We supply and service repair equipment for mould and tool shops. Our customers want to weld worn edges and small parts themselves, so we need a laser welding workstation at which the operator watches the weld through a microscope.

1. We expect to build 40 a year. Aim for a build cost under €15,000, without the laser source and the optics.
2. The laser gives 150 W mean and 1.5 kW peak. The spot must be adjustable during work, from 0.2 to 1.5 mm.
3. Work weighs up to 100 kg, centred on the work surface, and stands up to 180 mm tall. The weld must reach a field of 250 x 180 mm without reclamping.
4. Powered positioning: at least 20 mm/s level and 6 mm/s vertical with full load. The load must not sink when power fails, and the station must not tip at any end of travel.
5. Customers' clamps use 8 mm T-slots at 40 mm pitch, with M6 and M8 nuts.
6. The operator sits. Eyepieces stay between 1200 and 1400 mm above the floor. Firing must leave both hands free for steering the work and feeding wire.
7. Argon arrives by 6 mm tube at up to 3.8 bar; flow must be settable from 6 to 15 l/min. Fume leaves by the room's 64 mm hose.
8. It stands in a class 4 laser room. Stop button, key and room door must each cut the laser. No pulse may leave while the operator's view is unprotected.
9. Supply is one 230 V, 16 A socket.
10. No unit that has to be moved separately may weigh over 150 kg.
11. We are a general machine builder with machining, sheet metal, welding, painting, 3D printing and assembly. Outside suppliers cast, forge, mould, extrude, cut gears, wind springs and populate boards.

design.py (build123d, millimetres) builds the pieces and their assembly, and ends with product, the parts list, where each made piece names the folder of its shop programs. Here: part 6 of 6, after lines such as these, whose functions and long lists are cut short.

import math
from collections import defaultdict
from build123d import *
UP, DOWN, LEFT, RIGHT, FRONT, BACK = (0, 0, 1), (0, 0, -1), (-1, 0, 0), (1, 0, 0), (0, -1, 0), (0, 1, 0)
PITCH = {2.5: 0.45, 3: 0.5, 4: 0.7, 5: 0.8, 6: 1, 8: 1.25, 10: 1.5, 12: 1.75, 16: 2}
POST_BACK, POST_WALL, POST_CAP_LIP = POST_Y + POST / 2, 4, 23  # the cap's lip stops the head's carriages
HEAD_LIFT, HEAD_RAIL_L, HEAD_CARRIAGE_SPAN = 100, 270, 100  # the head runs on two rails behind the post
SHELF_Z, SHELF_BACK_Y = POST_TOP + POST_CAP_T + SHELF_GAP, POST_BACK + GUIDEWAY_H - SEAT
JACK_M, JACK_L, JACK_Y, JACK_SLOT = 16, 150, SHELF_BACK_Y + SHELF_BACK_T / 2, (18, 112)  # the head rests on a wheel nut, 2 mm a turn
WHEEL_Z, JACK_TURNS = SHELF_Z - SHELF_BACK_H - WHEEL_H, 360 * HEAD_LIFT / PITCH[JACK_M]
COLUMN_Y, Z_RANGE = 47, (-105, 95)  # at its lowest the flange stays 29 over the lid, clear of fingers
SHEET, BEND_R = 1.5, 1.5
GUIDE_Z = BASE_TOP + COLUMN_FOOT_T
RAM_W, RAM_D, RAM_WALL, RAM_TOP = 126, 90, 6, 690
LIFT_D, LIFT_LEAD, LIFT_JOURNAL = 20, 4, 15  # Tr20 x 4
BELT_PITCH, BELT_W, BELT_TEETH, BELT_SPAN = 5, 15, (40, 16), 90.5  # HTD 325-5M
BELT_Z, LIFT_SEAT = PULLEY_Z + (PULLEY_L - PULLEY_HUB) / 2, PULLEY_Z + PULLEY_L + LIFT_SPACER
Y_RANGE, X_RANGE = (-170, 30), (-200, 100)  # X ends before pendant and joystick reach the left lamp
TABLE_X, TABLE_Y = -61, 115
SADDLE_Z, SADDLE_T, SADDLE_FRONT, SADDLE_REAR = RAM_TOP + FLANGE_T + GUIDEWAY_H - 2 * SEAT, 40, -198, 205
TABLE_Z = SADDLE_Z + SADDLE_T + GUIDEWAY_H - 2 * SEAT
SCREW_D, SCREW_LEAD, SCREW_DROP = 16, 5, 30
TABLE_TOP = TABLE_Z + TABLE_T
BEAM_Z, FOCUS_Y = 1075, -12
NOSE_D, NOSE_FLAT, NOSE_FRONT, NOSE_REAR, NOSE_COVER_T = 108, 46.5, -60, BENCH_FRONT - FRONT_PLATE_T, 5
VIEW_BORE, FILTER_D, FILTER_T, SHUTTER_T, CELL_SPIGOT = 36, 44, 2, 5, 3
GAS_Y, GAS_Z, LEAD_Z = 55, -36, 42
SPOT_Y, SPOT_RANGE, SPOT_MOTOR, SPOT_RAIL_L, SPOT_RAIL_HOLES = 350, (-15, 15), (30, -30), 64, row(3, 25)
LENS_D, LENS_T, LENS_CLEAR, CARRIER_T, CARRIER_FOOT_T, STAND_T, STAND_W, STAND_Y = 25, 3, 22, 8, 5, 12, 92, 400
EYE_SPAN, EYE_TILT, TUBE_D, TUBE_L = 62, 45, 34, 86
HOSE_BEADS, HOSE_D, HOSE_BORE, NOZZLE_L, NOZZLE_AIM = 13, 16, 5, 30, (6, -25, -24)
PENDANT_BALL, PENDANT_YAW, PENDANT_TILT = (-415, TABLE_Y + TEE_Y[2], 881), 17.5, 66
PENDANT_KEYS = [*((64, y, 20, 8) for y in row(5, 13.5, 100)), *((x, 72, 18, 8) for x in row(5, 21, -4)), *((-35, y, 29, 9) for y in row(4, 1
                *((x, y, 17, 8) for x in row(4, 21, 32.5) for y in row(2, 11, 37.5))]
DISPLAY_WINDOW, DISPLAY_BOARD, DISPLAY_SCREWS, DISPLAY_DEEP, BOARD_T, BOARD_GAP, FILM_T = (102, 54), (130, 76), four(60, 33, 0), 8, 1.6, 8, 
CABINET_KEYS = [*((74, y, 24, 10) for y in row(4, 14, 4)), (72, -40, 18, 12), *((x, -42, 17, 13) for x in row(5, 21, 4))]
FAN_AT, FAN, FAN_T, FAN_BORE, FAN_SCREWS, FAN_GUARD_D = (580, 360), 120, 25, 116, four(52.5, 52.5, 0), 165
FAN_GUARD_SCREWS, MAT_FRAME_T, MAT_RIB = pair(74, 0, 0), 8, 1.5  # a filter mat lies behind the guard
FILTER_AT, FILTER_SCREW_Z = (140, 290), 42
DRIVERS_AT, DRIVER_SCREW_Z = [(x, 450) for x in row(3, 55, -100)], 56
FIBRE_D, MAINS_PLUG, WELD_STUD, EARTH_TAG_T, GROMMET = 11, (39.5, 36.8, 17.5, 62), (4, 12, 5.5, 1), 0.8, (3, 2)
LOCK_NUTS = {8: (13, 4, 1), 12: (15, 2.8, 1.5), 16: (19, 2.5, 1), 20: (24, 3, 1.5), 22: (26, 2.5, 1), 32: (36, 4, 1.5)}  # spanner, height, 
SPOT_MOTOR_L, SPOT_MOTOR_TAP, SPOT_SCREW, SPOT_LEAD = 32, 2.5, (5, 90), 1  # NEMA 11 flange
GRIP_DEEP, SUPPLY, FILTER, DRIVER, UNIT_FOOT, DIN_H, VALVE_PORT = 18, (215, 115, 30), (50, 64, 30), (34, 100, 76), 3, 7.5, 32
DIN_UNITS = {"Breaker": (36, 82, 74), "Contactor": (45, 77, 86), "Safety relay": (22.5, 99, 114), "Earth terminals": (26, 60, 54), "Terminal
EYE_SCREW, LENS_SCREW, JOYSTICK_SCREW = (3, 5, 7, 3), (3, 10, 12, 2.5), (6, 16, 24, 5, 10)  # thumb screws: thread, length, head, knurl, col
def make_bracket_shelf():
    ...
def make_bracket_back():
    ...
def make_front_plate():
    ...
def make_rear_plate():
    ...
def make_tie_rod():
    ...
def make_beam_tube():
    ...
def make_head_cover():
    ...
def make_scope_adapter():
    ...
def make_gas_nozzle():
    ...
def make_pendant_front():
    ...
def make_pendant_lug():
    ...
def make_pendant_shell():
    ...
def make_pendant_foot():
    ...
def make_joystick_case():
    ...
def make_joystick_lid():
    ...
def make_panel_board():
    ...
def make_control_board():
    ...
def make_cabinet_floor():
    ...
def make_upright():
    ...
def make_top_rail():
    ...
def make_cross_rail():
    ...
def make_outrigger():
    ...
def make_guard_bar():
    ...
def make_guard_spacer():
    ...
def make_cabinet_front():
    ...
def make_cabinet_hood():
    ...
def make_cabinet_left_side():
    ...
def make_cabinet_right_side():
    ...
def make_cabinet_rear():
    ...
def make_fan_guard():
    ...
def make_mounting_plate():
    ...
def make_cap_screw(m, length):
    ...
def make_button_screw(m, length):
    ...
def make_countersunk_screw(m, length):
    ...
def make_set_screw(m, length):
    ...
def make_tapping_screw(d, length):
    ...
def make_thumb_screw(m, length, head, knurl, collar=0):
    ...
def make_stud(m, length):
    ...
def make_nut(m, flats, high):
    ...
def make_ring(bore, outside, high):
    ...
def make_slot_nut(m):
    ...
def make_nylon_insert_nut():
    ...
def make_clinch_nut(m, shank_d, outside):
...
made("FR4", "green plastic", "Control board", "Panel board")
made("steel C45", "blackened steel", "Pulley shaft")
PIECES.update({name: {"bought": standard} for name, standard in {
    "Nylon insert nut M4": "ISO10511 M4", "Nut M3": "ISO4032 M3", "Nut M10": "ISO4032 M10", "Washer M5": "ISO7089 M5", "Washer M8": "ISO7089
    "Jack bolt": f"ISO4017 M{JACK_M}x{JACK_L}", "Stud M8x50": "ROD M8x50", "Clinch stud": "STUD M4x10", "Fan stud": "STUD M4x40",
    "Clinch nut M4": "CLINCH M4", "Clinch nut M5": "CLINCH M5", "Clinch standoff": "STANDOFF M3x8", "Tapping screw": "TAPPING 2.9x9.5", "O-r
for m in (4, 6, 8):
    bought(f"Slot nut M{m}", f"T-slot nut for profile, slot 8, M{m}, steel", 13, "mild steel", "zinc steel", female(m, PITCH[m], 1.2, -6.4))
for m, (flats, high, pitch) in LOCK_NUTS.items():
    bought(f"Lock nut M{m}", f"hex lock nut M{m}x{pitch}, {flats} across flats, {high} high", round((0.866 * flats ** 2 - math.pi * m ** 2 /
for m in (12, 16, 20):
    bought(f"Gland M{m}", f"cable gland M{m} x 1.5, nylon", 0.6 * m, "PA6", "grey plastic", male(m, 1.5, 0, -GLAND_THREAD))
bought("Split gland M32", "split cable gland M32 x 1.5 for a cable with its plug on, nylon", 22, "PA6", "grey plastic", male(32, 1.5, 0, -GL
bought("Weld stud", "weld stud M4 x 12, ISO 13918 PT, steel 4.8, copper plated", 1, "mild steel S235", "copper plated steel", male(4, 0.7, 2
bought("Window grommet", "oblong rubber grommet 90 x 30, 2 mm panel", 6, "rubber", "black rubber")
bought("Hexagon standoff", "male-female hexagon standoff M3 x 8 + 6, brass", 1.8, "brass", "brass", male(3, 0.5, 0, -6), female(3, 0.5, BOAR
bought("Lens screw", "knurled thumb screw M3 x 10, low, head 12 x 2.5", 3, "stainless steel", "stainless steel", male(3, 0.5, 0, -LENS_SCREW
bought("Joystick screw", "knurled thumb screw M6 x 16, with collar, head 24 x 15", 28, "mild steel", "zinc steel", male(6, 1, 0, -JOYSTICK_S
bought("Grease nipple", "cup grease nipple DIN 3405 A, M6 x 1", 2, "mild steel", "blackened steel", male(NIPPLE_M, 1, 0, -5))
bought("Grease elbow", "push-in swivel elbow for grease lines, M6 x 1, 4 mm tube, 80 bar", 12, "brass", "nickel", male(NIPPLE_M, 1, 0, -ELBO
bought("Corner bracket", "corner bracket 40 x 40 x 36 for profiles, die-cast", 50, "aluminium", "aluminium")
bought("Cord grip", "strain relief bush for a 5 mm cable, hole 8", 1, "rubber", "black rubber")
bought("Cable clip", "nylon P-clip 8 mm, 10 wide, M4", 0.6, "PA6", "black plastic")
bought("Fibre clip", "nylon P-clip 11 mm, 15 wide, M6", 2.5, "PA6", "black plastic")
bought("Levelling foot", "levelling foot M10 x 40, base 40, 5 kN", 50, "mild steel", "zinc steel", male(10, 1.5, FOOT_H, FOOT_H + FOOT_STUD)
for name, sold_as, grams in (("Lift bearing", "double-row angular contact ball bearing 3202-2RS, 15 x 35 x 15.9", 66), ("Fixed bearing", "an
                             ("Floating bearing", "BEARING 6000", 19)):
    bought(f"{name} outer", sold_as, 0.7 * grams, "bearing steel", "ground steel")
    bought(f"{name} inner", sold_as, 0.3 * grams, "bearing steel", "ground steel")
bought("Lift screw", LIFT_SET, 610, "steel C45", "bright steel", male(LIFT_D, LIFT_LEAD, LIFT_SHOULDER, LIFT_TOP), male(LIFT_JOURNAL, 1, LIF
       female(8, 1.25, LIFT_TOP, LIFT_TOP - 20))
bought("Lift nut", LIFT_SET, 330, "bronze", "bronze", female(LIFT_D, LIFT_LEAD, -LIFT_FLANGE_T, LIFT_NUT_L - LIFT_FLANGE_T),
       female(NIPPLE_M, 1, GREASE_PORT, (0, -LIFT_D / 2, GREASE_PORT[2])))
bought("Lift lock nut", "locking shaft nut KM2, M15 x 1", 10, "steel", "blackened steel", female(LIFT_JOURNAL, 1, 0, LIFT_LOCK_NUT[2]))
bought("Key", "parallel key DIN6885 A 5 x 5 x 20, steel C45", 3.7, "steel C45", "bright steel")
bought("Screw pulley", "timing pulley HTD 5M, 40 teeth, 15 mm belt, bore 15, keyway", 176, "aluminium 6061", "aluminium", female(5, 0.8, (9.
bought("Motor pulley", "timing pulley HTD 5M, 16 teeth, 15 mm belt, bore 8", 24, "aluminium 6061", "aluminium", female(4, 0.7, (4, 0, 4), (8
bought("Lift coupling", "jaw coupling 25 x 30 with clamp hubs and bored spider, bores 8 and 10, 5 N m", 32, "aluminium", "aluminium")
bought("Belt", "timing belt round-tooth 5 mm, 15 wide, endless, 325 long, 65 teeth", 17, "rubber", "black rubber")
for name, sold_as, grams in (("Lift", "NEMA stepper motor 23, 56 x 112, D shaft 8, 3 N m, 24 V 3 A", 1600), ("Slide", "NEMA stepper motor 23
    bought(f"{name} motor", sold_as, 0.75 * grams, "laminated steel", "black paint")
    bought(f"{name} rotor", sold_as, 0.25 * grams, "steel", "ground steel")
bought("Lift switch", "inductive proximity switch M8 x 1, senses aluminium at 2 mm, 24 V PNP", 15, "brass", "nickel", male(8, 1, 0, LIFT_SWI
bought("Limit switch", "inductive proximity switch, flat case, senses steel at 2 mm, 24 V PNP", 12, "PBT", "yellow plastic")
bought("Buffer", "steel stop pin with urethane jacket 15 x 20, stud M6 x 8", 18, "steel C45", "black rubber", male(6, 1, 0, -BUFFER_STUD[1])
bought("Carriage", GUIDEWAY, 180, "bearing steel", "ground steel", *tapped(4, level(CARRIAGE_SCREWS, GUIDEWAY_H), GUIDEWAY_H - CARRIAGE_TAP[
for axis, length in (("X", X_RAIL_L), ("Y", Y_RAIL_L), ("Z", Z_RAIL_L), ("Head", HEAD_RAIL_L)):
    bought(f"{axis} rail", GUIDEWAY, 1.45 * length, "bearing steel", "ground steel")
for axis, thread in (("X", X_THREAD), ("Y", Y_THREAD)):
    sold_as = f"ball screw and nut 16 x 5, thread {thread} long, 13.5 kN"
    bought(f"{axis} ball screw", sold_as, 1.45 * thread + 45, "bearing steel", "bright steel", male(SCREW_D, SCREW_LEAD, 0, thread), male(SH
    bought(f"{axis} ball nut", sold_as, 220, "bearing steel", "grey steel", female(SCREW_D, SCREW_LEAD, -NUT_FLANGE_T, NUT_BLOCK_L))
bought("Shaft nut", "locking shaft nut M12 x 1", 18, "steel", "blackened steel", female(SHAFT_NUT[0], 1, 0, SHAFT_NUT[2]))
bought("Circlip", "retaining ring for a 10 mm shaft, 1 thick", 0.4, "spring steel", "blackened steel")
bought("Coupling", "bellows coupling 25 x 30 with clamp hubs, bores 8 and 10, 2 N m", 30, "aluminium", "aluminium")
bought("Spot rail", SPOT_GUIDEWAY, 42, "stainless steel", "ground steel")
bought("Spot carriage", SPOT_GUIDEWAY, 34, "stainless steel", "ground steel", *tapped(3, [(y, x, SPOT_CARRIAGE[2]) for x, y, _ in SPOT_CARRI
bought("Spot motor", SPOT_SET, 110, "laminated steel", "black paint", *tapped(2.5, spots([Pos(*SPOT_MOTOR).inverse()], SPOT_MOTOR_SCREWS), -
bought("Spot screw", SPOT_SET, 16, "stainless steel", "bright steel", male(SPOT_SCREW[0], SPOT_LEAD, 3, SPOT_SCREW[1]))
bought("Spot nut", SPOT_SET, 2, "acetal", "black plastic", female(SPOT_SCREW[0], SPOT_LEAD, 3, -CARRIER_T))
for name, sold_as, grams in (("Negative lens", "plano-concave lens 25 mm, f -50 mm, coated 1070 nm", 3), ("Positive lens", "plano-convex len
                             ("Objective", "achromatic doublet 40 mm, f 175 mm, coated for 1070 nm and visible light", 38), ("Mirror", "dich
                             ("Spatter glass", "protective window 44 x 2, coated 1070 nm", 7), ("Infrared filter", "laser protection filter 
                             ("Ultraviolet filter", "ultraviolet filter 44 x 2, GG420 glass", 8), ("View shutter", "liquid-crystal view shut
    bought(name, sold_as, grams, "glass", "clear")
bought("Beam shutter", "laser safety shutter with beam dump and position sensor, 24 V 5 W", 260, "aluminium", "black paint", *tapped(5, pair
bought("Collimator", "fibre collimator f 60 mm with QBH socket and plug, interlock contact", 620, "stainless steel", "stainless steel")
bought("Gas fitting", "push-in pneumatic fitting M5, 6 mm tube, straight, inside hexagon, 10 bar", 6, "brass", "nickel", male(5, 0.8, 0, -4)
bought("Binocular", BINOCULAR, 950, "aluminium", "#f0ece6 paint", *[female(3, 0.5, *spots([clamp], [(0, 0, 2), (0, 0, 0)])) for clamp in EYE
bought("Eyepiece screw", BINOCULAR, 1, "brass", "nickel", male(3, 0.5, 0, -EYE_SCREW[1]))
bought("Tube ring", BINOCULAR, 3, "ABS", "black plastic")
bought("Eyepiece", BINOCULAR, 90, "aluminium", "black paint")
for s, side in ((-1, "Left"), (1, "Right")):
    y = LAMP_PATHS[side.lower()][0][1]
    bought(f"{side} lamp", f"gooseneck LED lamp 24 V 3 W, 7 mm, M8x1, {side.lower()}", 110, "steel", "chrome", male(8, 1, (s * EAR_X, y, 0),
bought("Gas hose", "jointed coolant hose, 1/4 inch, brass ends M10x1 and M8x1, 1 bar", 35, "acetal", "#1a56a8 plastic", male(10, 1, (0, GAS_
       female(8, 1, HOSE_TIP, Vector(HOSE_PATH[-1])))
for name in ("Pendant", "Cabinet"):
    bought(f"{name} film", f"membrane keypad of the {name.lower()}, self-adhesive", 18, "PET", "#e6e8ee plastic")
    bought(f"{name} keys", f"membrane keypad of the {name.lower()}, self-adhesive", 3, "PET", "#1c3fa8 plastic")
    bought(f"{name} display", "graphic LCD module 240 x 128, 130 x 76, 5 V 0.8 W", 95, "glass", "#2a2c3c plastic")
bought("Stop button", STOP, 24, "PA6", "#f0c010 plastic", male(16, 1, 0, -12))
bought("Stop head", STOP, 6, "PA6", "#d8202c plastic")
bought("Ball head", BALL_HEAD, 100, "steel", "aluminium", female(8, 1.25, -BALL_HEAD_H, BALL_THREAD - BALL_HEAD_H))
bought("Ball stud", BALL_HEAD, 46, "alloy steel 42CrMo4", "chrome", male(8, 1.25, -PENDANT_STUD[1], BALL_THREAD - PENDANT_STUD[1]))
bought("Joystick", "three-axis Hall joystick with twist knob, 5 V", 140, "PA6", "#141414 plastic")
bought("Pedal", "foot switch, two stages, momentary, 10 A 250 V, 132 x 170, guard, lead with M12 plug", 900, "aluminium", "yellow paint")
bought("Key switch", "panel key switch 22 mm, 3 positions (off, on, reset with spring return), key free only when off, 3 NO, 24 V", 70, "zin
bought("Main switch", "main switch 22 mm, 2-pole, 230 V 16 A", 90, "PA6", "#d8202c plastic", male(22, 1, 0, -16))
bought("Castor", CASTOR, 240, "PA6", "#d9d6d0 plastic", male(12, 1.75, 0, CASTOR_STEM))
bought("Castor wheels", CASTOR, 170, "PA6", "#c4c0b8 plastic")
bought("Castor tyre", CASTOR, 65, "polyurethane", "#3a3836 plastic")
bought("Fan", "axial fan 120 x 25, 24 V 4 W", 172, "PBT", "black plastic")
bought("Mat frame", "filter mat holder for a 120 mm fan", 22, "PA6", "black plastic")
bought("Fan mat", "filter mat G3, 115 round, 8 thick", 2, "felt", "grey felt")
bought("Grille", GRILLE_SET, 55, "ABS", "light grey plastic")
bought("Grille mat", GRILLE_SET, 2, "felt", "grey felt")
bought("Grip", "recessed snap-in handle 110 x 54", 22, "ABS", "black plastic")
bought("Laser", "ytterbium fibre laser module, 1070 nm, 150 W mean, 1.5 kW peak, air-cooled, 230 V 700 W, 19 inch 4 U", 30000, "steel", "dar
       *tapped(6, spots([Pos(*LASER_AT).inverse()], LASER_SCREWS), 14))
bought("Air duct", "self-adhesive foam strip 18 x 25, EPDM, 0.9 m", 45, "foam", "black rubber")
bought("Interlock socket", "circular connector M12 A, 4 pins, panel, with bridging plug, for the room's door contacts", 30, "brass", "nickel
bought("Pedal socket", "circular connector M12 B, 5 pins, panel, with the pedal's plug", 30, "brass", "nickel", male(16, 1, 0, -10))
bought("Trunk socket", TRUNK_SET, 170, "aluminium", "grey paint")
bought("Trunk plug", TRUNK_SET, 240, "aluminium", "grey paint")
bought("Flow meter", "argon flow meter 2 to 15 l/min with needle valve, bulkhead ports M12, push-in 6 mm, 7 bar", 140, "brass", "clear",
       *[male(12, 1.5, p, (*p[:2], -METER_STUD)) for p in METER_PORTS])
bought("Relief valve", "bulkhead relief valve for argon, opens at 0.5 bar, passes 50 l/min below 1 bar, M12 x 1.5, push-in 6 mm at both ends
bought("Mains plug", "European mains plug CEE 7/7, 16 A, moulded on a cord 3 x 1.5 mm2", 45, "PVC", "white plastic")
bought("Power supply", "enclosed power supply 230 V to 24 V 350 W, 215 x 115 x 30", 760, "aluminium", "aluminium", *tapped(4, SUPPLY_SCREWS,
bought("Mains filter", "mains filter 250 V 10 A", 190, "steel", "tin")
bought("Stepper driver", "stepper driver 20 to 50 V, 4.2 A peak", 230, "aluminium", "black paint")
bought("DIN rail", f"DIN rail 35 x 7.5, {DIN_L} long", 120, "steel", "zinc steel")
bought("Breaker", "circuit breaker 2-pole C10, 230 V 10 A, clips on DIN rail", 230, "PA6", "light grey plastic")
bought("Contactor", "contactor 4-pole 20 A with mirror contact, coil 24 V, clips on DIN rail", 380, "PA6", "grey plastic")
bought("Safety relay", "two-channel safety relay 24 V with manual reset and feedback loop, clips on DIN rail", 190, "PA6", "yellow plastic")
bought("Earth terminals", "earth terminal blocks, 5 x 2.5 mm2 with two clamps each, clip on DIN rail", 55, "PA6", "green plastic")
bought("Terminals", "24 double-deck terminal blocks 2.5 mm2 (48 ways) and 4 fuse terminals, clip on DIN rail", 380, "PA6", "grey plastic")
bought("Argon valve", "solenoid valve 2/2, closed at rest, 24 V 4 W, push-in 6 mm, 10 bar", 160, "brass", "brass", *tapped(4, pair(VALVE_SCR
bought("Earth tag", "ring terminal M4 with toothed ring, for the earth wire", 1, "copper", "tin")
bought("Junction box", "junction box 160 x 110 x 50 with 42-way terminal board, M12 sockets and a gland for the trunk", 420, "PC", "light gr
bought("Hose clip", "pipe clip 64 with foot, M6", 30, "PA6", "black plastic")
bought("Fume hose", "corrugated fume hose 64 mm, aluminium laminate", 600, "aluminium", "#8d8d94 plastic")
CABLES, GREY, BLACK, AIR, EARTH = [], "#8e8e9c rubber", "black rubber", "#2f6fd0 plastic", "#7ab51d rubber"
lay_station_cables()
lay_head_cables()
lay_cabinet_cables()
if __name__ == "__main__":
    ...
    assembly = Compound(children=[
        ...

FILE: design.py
        *placed("Ultraviolet filter", make_disc(FILTER_D, FILTER_T)),  # Ultraviolet filter
        *placed("View shutter", make_disc(FILTER_D, SHUTTER_T)),  # View shutter
        *placed("Scope adapter", make_scope_adapter()),  # Scope adapter
        *placed("Binocular", make_binocular()),  # Binocular
        *placed("Tube ring", make_ring(TUBE_D, TUBE_D + 4, 4)),  # Tube ring
        *placed("Eyepiece", make_eyepiece()),  # Eyepiece
        *placed("Eyepiece screw", make_thumb_screw(*EYE_SCREW)),  # Eyepiece screw
        *placed("Front plate", make_front_plate()),  # Front plate
        *placed("Beam tube", make_beam_tube()),  # Beam tube
        *placed("Tie rod", make_tie_rod()),  # Tie rod
        *placed("Head cover", make_head_cover()),  # Head cover
        *placed("Rear plate", make_rear_plate()),  # Rear plate
        *placed("Collimator", make_collimator()),  # Collimator
        *placed("Left lamp", make_lamp("left")),  # Left lamp
        *placed("Right lamp", make_lamp("right")),  # Right lamp
        *placed("Gas hose", make_gas_hose()),  # Gas hose
        *placed("Gas nozzle", make_gas_nozzle()),  # Gas nozzle
        *placed("Bracket back", make_bracket_back()),  # Bracket back
        *placed("Bracket shelf", make_bracket_shelf()),  # Bracket shelf
        *placed("Pendant foot", make_pendant_foot()),  # Pendant foot
        *placed("Pendant front", make_pendant_front()),  # Pendant front
        *placed("Pendant lug", make_pendant_lug()),  # Pendant lug
        *placed("Pendant film", make_pendant_film()),  # Pendant film
        *placed("Pendant keys", make_keys(PENDANT_KEYS)),  # Pendant keys
        *placed("Stop button", make_stop_button()),  # Stop button
        *placed("Stop head", make_stop_head()),  # Stop head
        *placed("Pendant display", make_display()),  # Pendant display
        *placed("Panel board", make_panel_board()),  # Panel board
        *placed("Pendant shell", make_pendant_shell()),  # Pendant shell
        *placed("Ball head", make_ball_head()),  # Ball head
        *placed("Ball stud", make_ball_stud()),  # Ball stud
        *placed("Joystick case", make_joystick_case()),  # Joystick case
        *placed("Cord grip", make_cord_grip()),  # Cord grip
        *placed("Joystick", make_joystick()),  # Joystick
        *placed("Joystick lid", make_joystick_lid()),  # Joystick lid
        *placed("Joystick screw", make_thumb_screw(*JOYSTICK_SCREW)),  # Joystick screw
        *placed("Pedal", make_pedal()),  # Pedal
        *placed("Cabinet floor", make_cabinet_floor()),  # Cabinet floor
        *placed("Upright", make_upright()),  # Upright
        *placed("Top rail", make_top_rail()),  # Top rail
        *placed("Cross rail", make_cross_rail()),  # Cross rail
        *placed("Earth tag", make_earth_tag()),  # Earth tag
        *placed("Outrigger", make_outrigger()),  # Outrigger
        *placed("Castor", make_castor()),  # Castor
        *placed("Castor wheels", make_castor_wheels()),  # Castor wheels
        *placed("Castor tyre", make_castor_tyre()),  # Castor tyre
        *placed("Mounting plate", make_mounting_plate()),  # Mounting plate
        *placed("Window grommet", make_window_grommet()),  # Window grommet
        *placed("Control board", make_control_board()),  # Control board
        *placed("Power supply", make_power_supply()),  # Power supply
        *placed("Argon valve", make_argon_valve()),  # Argon valve
        *placed("Mains filter", make_flanged_unit(FILTER, FILTER_SCREW_Z)),  # Mains filter
        *placed("Stepper driver", make_flanged_unit(DRIVER, DRIVER_SCREW_Z)),  # Stepper driver
        *placed("DIN rail", make_din_rail()),  # DIN rail
        *placed("Breaker", make_din_unit(*DIN_UNITS["Breaker"])),  # Breaker
        *placed("Contactor", make_din_unit(*DIN_UNITS["Contactor"])),  # Contactor
        *placed("Safety relay", make_din_unit(*DIN_UNITS["Safety relay"])),  # Safety relay
        *placed("Earth terminals", make_din_unit(*DIN_UNITS["Earth terminals"])),  # Earth terminals
        *placed("Terminals", make_din_unit(*DIN_UNITS["Terminals"])),  # Terminals
        *placed("Laser", make_laser()),  # Laser
        *placed("Cabinet left side", make_cabinet_left_side()),  # Cabinet left side
        *placed("Grip", make_grip()),  # Grip
        *placed("Fan guard", make_fan_guard()),  # Fan guard
        *placed("Fan", make_fan()),  # Fan
        *placed("Mat frame", make_mat_frame()),  # Mat frame
        *placed("Fan mat", make_disc(FAN_BORE - 1, SHEET + MAT_FRAME_T - MAT_RIB)),  # Fan mat
        *placed("Key switch", make_panel_switch(30, 45)),  # Key switch
        *placed("Cabinet right side", make_cabinet_right_side()),  # Cabinet right side
        *placed("Cabinet front", make_cabinet_front()),  # Cabinet front
        *placed("Grille", make_grille()),  # Grille
        *placed("Grille mat", make_grille_mat()),  # Grille mat
        *placed("Cabinet film", make_cabinet_film()),  # Cabinet film
        *placed("Cabinet keys", make_keys(CABINET_KEYS)),  # Cabinet keys
        *placed("Cabinet display", make_display()),  # Cabinet display
        *placed("Guard spacer", make_guard_spacer()),  # Guard spacer
        *placed("Guard bar", make_guard_bar()),  # Guard bar
        *placed("Cabinet hood", make_cabinet_hood()),  # Cabinet hood
        *placed("Cabinet rear", make_cabinet_rear()),  # Cabinet rear
        *placed("Air duct", make_air_duct()),  # Air duct
        *placed("Main switch", make_panel_switch(44, 50)),  # Main switch
        *placed("Interlock socket", make_round_socket()),  # Interlock socket
        *placed("Pedal socket", make_round_socket()),  # Pedal socket
        *placed("Trunk socket", make_trunk_socket()),  # Trunk socket
        *placed("Trunk plug", make_trunk_plug()),  # Trunk plug
        *placed("Flow meter", make_flow_meter()),  # Flow meter
        *placed("Relief valve", make_relief_valve()),  # Relief valve
        *placed("Mains plug", make_mains_plug()),  # Mains plug
        *placed("Button screw M4x6", make_button_screw(4, 6)),  # Button screw M4x6
        *placed("Button screw M4x8", make_button_screw(4, 8)),  # Button screw M4x8
        *placed("Button screw M4x10", make_button_screw(4, 10)),  # Button screw M4x10
        *placed("Button screw M4x12", make_button_screw(4, 12)),  # Button screw M4x12
        *placed("Button screw M5x10", make_button_screw(5, 10)),  # Button screw M5x10
        *placed("Button screw M5x12", make_button_screw(5, 12)),  # Button screw M5x12
        *placed("Button screw M6x20", make_button_screw(6, 20)),  # Button screw M6x20
        *placed("Cap screw M2.5x14", make_cap_screw(2.5, 14)),  # Cap screw M2.5x14
        *placed("Cap screw M3x6", make_cap_screw(3, 6)),  # Cap screw M3x6
        *placed("Cap screw M3x8", make_cap_screw(3, 8)),  # Cap screw M3x8
        *placed("Cap screw M3x10", make_cap_screw(3, 10)),  # Cap screw M3x10
        *placed("Cap screw M3x12", make_cap_screw(3, 12)),  # Cap screw M3x12
        *placed("Cap screw M3x20", make_cap_screw(3, 20)),  # Cap screw M3x20
        *placed("Cap screw M3x25", make_cap_screw(3, 25)),  # Cap screw M3x25
        *placed("Cap screw M4x10", make_cap_screw(4, 10)),  # Cap screw M4x10
        *placed("Cap screw M4x12", make_cap_screw(4, 12)),  # Cap screw M4x12
        *placed("Cap screw M4x16", make_cap_screw(4, 16)),  # Cap screw M4x16
        *placed("Cap screw M4x20", make_cap_screw(4, 20)),  # Cap screw M4x20
        *placed("Cap screw M4x25", make_cap_screw(4, 25)),  # Cap screw M4x25
        *placed("Cap screw M5x12", make_cap_screw(5, 12)),  # Cap screw M5x12
        *placed("Cap screw M5x16", make_cap_screw(5, 16)),  # Cap screw M5x16
        *placed("Cap screw M5x20", make_cap_screw(5, 20)),  # Cap screw M5x20
        *placed("Cap screw M5x25", make_cap_screw(5, 25)),  # Cap screw M5x25
        *placed("Cap screw M5x40", make_cap_screw(5, 40)),  # Cap screw M5x40
        *placed("Cap screw M5x55", make_cap_screw(5, 55)),  # Cap screw M5x55
        *placed("Cap screw M6x14", make_cap_screw(6, 14)),  # Cap screw M6x14
        *placed("Cap screw M6x16", make_cap_screw(6, 16)),  # Cap screw M6x16
        *placed("Cap screw M6x20", make_cap_screw(6, 20)),  # Cap screw M6x20
        *placed("Cap screw M6x25", make_cap_screw(6, 25)),  # Cap screw M6x25
        *placed("Cap screw M6x30", make_cap_screw(6, 30)),  # Cap screw M6x30
        *placed("Cap screw M6x40", make_cap_screw(6, 40)),  # Cap screw M6x40
        *placed("Cap screw M8x16", make_cap_screw(8, 16)),  # Cap screw M8x16
        *placed("Cap screw M8x20", make_cap_screw(8, 20)),  # Cap screw M8x20
        *placed("Cap screw M8x25", make_cap_screw(8, 25)),  # Cap screw M8x25
        *placed("Cap screw M8x30", make_cap_screw(8, 30)),  # Cap screw M8x30
        *placed("Cap screw M8x40", make_cap_screw(8, 40)),  # Cap screw M8x40
        *placed("Cap screw M8x55", make_cap_screw(8, 55)),  # Cap screw M8x55
        *placed("Clinch nut M4", make_clinch_nut(4, 5.4, 7.9)),  # Clinch nut M4
        *placed("Clinch nut M5", make_clinch_nut(5, 6.4, 8.7)),  # Clinch nut M5
        *placed("Clinch standoff", make_ring(3, 4.2, BOARD_GAP)),  # Clinch standoff
        *placed("Clinch stud", make_disc(4, 10)),  # Clinch stud
        *placed("Countersunk screw M3x20", make_countersunk_screw(3, 20)),  # Countersunk screw M3x20
        *placed("Countersunk screw M4x12", make_countersunk_screw(4, 12)),  # Countersunk screw M4x12
        *placed("Countersunk screw M4x16", make_countersunk_screw(4, 16)),  # Countersunk screw M4x16
        *placed("Countersunk screw M5x20", make_countersunk_screw(5, 20)),  # Countersunk screw M5x20
        *placed("Countersunk screw M6x20", make_countersunk_screw(6, 20)),  # Countersunk screw M6x20
        *placed("Countersunk screw M8x30", make_countersunk_screw(8, 30)),  # Countersunk screw M8x30
        *placed("Fan stud", make_disc(4, 40)),  # Fan stud
        *placed("Gland M12", make_gland(12)),  # Gland M12
        *placed("Gland M16", make_gland(16)),  # Gland M16
        *placed("Gland M20", make_gland(20)),  # Gland M20
        *placed("Hexagon standoff", make_hexagon_standoff()),  # Hexagon standoff
        *placed("Lock nut M8", make_nut(8, *LOCK_NUTS[8][:2])),  # Lock nut M8
        *placed("Lock nut M12", make_nut(12, *LOCK_NUTS[12][:2])),  # Lock nut M12
        *placed("Lock nut M16", make_nut(16, *LOCK_NUTS[16][:2])),  # Lock nut M16
        *placed("Lock nut M20", make_nut(20, *LOCK_NUTS[20][:2])),  # Lock nut M20
        *placed("Lock nut M22", make_nut(22, *LOCK_NUTS[22][:2])),  # Lock nut M22
        *placed("Lock nut M32", make_nut(32, *LOCK_NUTS[32][:2])),  # Lock nut M32
        *placed("Nut M3", make_nut(3, 5.5, 2.4)),  # Nut M3
        *placed("Nut M10", make_nut(10, 16, 8.4)),  # Nut M10
        *placed("Nylon insert nut M4", make_nylon_insert_nut()),  # Nylon insert nut M4
        *placed("Set screw M4x5", make_set_screw(4, 5)),  # Set screw M4x5
        *placed("Set screw M4x12", make_set_screw(4, 12)),  # Set screw M4x12
        *placed("Set screw M5x10", make_set_screw(5, 10)),  # Set screw M5x10
        *placed("Slot nut M4", make_slot_nut(4)),  # Slot nut M4
        *placed("Slot nut M6", make_slot_nut(6)),  # Slot nut M6
        *placed("Slot nut M8", make_slot_nut(8)),  # Slot nut M8
        *placed("Split gland M32", make_gland(32, FIBRE_D)),  # Split gland M32
        *placed("Stud M8x50", make_stud(8, 50)),  # Stud M8x50
        *placed("Tapping screw", make_tapping_screw(2.9, 9.5)),  # Tapping screw
        *placed("Washer M5", make_ring(5.3, 10, 1)),  # Washer M5
        *placed("Washer M8", make_ring(8.4, 16, 1.6)),  # Washer M8
        *placed("Weld stud", make_weld_stud()),  # Weld stud
    ])

    def slide(name, on, moves, at, axis, ends, **more):
        return {"name": name, "type": "slide", "on": on, "moves": moves, "at": list(at), "axis": list(axis), "range": list(ends), **more}

    def hinge(name, on, at, axis):
        return {"name": name, "type": "hinge", "on": on, "moves": name, "at": numbers(at), "axis": list(axis)}

    product = {
        "name": "Laser welding workstation",
        "yearly": 40,

        "pieces": PIECES,
        "bodies": {"frame": [], **{body: copies for body, copies in BODIES.items() if body != "frame"}},
        "joins": JOINS,
        # The table rises past the focus limit only while the head switch sees the head at its top.
        "joints": [
            slide("z", "frame", "ram", (0, COLUMN_Y, RAM_TOP), UP, Z_RANGE, after={"jack": JACK_TURNS}),
            slide("y", "ram", "saddle", (0, COLUMN_Y, SADDLE_Z), BACK, Y_RANGE),
            slide("x", "saddle", "table", (0, TABLE_Y, TABLE_Z), RIGHT, X_RANGE),
            {"name": "jack", "type": "screw", "on": "frame", "moves": "jack", "at": [0, JACK_Y, WHEEL_Z], "axis": list(UP), "pitch": PITCH[JACK_M], "range": [0, JACK_TURNS]},
            slide("head height", "frame", "head", (0, POST_BACK, SHELF_Z), UP, (0, HEAD_LIFT)),
            slide("spot", "head", "lens", (0, SPOT_Y, BEAM_Z), BACK, SPOT_RANGE),
            # Its turn ends at the joystick box; with that clamped elsewhere it goes all round
            {"name": "pendant", "type": "ball", "on": "table", "moves": "pendant", "at": list(PENDANT_BALL), "axis": list(UP),
             "range": {"tilt": [-10, 45], "lean": [-20, 35], "turn": [-8, 135]}, "holds_by": ["Ball head-1", "Ball stud-1"]},
            hinge("lift screw", "frame", (0, COLUMN_Y, GUIDE_Z), UP),
            hinge("lift rotor", "frame", (0, COLUMN_Y + BELT_SPAN, BELT_Z), UP),
            hinge("y screw", "saddle", Y_DRIVE.position, BACK),
            hinge("x screw", "table", X_DRIVE.position, RIGHT),
            hinge("spot screw", "head", (SPOT_MOTOR[0], STAND_Y, BEAM_Z + SPOT_MOTOR[1]), BACK)],
        "stops": [
            {"joint": "z", "at": Z_RANGE[0], "between": ["Ram-1", "Column foot-1"]},
            {"joint": "z", "at": Z_RANGE[1], "between": ["Lift nut-1", "Stop collar-1"]},
            {"joint": "y", "at": Y_RANGE[0], "between": ["Buffer-1", "Carriage-7"]},
            {"joint": "y", "at": Y_RANGE[1], "between": ["Buffer-2", "Carriage-5"]},
            {"joint": "x", "at": X_RANGE[0], "between": ["Buffer-4", "Carriage-12"]},
            {"joint": "x", "at": X_RANGE[1], "between": ["Buffer-3", "Carriage-11"]},
            {"joint": "spot", "at": SPOT_RANGE[0], "between": ["Spot carriage-1", "Buffer-5"]},
            {"joint": "spot", "at": SPOT_RANGE[1], "between": ["Spot carriage-1", "Buffer-6"]},
            {"joint": "head height", "at": 0, "between": ["Bracket back-1", "Jack wheel-1"]},
            {"joint": "head height", "at": HEAD_LIFT, "between": ["Carriage-15", "Post cap-1"]}],
        # The head only rests on the wheel: work that is driven into it lifts it, until the wheel switch stops all but the table's descent.
        # Against the post cap it can't rise, and the switch can't trip: the wheel's last turn must be left free
        "followers": [{"joint": "head height", "between": ["Bracket back-1", "Jack wheel-1"], "toward": -1}],
        "couples": [
            {"follows": "lift screw", "drive": "z", "ratio": -360 / LIFT_LEAD, "between": ["Lift screw-1", "Lift nut-1"], "unit": True},
            {"follows": "lift rotor", "drive": "lift screw", "between": ["Motor pulley-1", "Screw pulley-1"], "belt": "Belt-1"},
            {"follows": "y screw", "drive": "y", "ratio": 360 / SCREW_LEAD, "between": ["Y ball screw-1", "Y ball nut-1"], "unit": True},
            {"follows": "x screw", "drive": "x", "ratio": 360 / SCREW_LEAD, "between": ["X ball screw-1", "X ball nut-1"], "unit": True},
            {"follows": "spot screw", "drive": "spot", "ratio": -360 / SPOT_LEAD, "between": ["Spot screw-1", "Spot nut-1"], "unit": True}],
        # Z: 1.7 N m at 300 rpm and 2.4 when slow, 40 : 16 belt, lead 4 at 33 % efficiency, greased; its 4 degree lead angle holds the load without power.
        # On rolling guides the table and 100 kg take 1500 N, wherever X and Y stand.
        # X and Y: 0.8 N m at 300 rpm and 1.0 when slow, lead 5 at 90 %.
        "drives": [
            {"joint": "z", "by": ["Lift motor-1", "Lift rotor-1"], "rated": 2200, "peak": 3100, "speed": 8},
            {"joint": "y", "by": ["Slide motor-1", "Slide rotor-1"], "rated": 900, "peak": 1100, "speed": 25},
            {"joint": "x", "by": ["Slide motor-2", "Slide rotor-2"], "rated": 900, "peak": 1100, "speed": 25},
            {"joint": "spot", "by": ["Spot motor-1", "Spot screw-1"], "rated": 60, "peak": 90, "speed": 15}],
        "tools": [{"on": "Table-1", "at": [TABLE_X, TABLE_Y, TABLE_TOP], "payload_kg": 100}],
        "carries": [{"on": ["Table-1"], "newtons": 1000}],
        # 230 V 10 A: plug, mains lead, main switch, breaker, filter; from there the 24 V supply and, through both contactors in series, the laser (700 W).
        # 24 V 14 A from the supply, fused at the terminals: safety relay, control board and, through both contactors, three stepper drivers (3 A each).
        # Safe 24 V, 1 A: from the control board through the fourth pole of both contactors and back, to the spot motor's driver and the pedal.
        # The pedal's first stage passes it on to the beam shutter, its second to the laser's fire input; the processor only switches their returns.
        # The view shutter's monitor contact lies in series with the fire input, by trunk and head cable: no pulse leaves unless that shutter is dark.
        # 5 V 1 A from the control board's regulator: processor and RS-485; each panel board makes its own 5 V for display, keys and joystick.
        # Z, Y and X motor: their drivers, by trunk and junction box. Spot motor, both shutters and the lamps: control board, by the head cable. Joystick: the pendant's board.
        # Six limit switches, focus limit, head switch, wheel switch, spot switch, shutter sensor, safe 24 V and both pedal stages: inputs of the control board. Fan and argon valve: its outputs.
        # Key, stop button (by its own cable and the trunk) and door socket lie in series in both channels of the safety relay, which drops both contactors.
        # The key's third contact resets it, through the contactors' mirror contacts. The fibre plug's contact stops the laser itself. No brakes or encoders.
        # Trunk: 16 motor cores, 11 of switches and sensor, 4 of shutters and lamps, 2 of the monitor contact, 4 of the stop button, 2 of the bus, 2 of 24 V; each has its terminal.
        # Earth: the mains lead's core goes to a stud of its own on the floor. From the floor's second stud to the earth terminals, and from them to the filter,
        # which hands it on to supply and laser, and to a stud on the mounting plate and on each sheet. Table, column and head get 24 V only.
        "cables": CABLES,
        # Screws on slides, motors, pulleys and optics go in with medium threadlocker.
        "order": GROUPS + shop.steps,
        "show": [
            {"move": {"z": -102, "y": -140}, "seconds": 1.4},
            {"move": {"z": 0, "y": -20, "x": -85, "spot": 12}, "seconds": 1.4},
            {"light": True, "seconds": 0.2},
            {"move": {"x": 70}, "seconds": 1.2, "steady": True},
            {"move": {"y": -130, "spot": -10}, "seconds": 0.8, "steady": True},
            {"move": {"x": -85}, "seconds": 1.2, "steady": True},
            {"move": {"x": 0, "y": 0, "spot": 0}, "seconds": 0.8}],
        "spec": {
            "grams": 225000,
            "volts": 230, "watts": 1000,
            # The flow meter's needle valve sets 6 to 15 l/min. If the nozzle is blocked, the relief valve keeps the bottle regulator's 3.8 bar away from the hose.
            "flows": [{"of": "argon", "bar": 1, "bore": 2, "in": [0, NOSE_REAR + 10, BEAM_Z + GAS_Z],
                       "out": numbers(HOSE_TIP + Vector(NOZZLE_AIM).normalized() * (NOZZLE_L - 2) + Vector(0, 0, BEAM_Z))}]},
    }
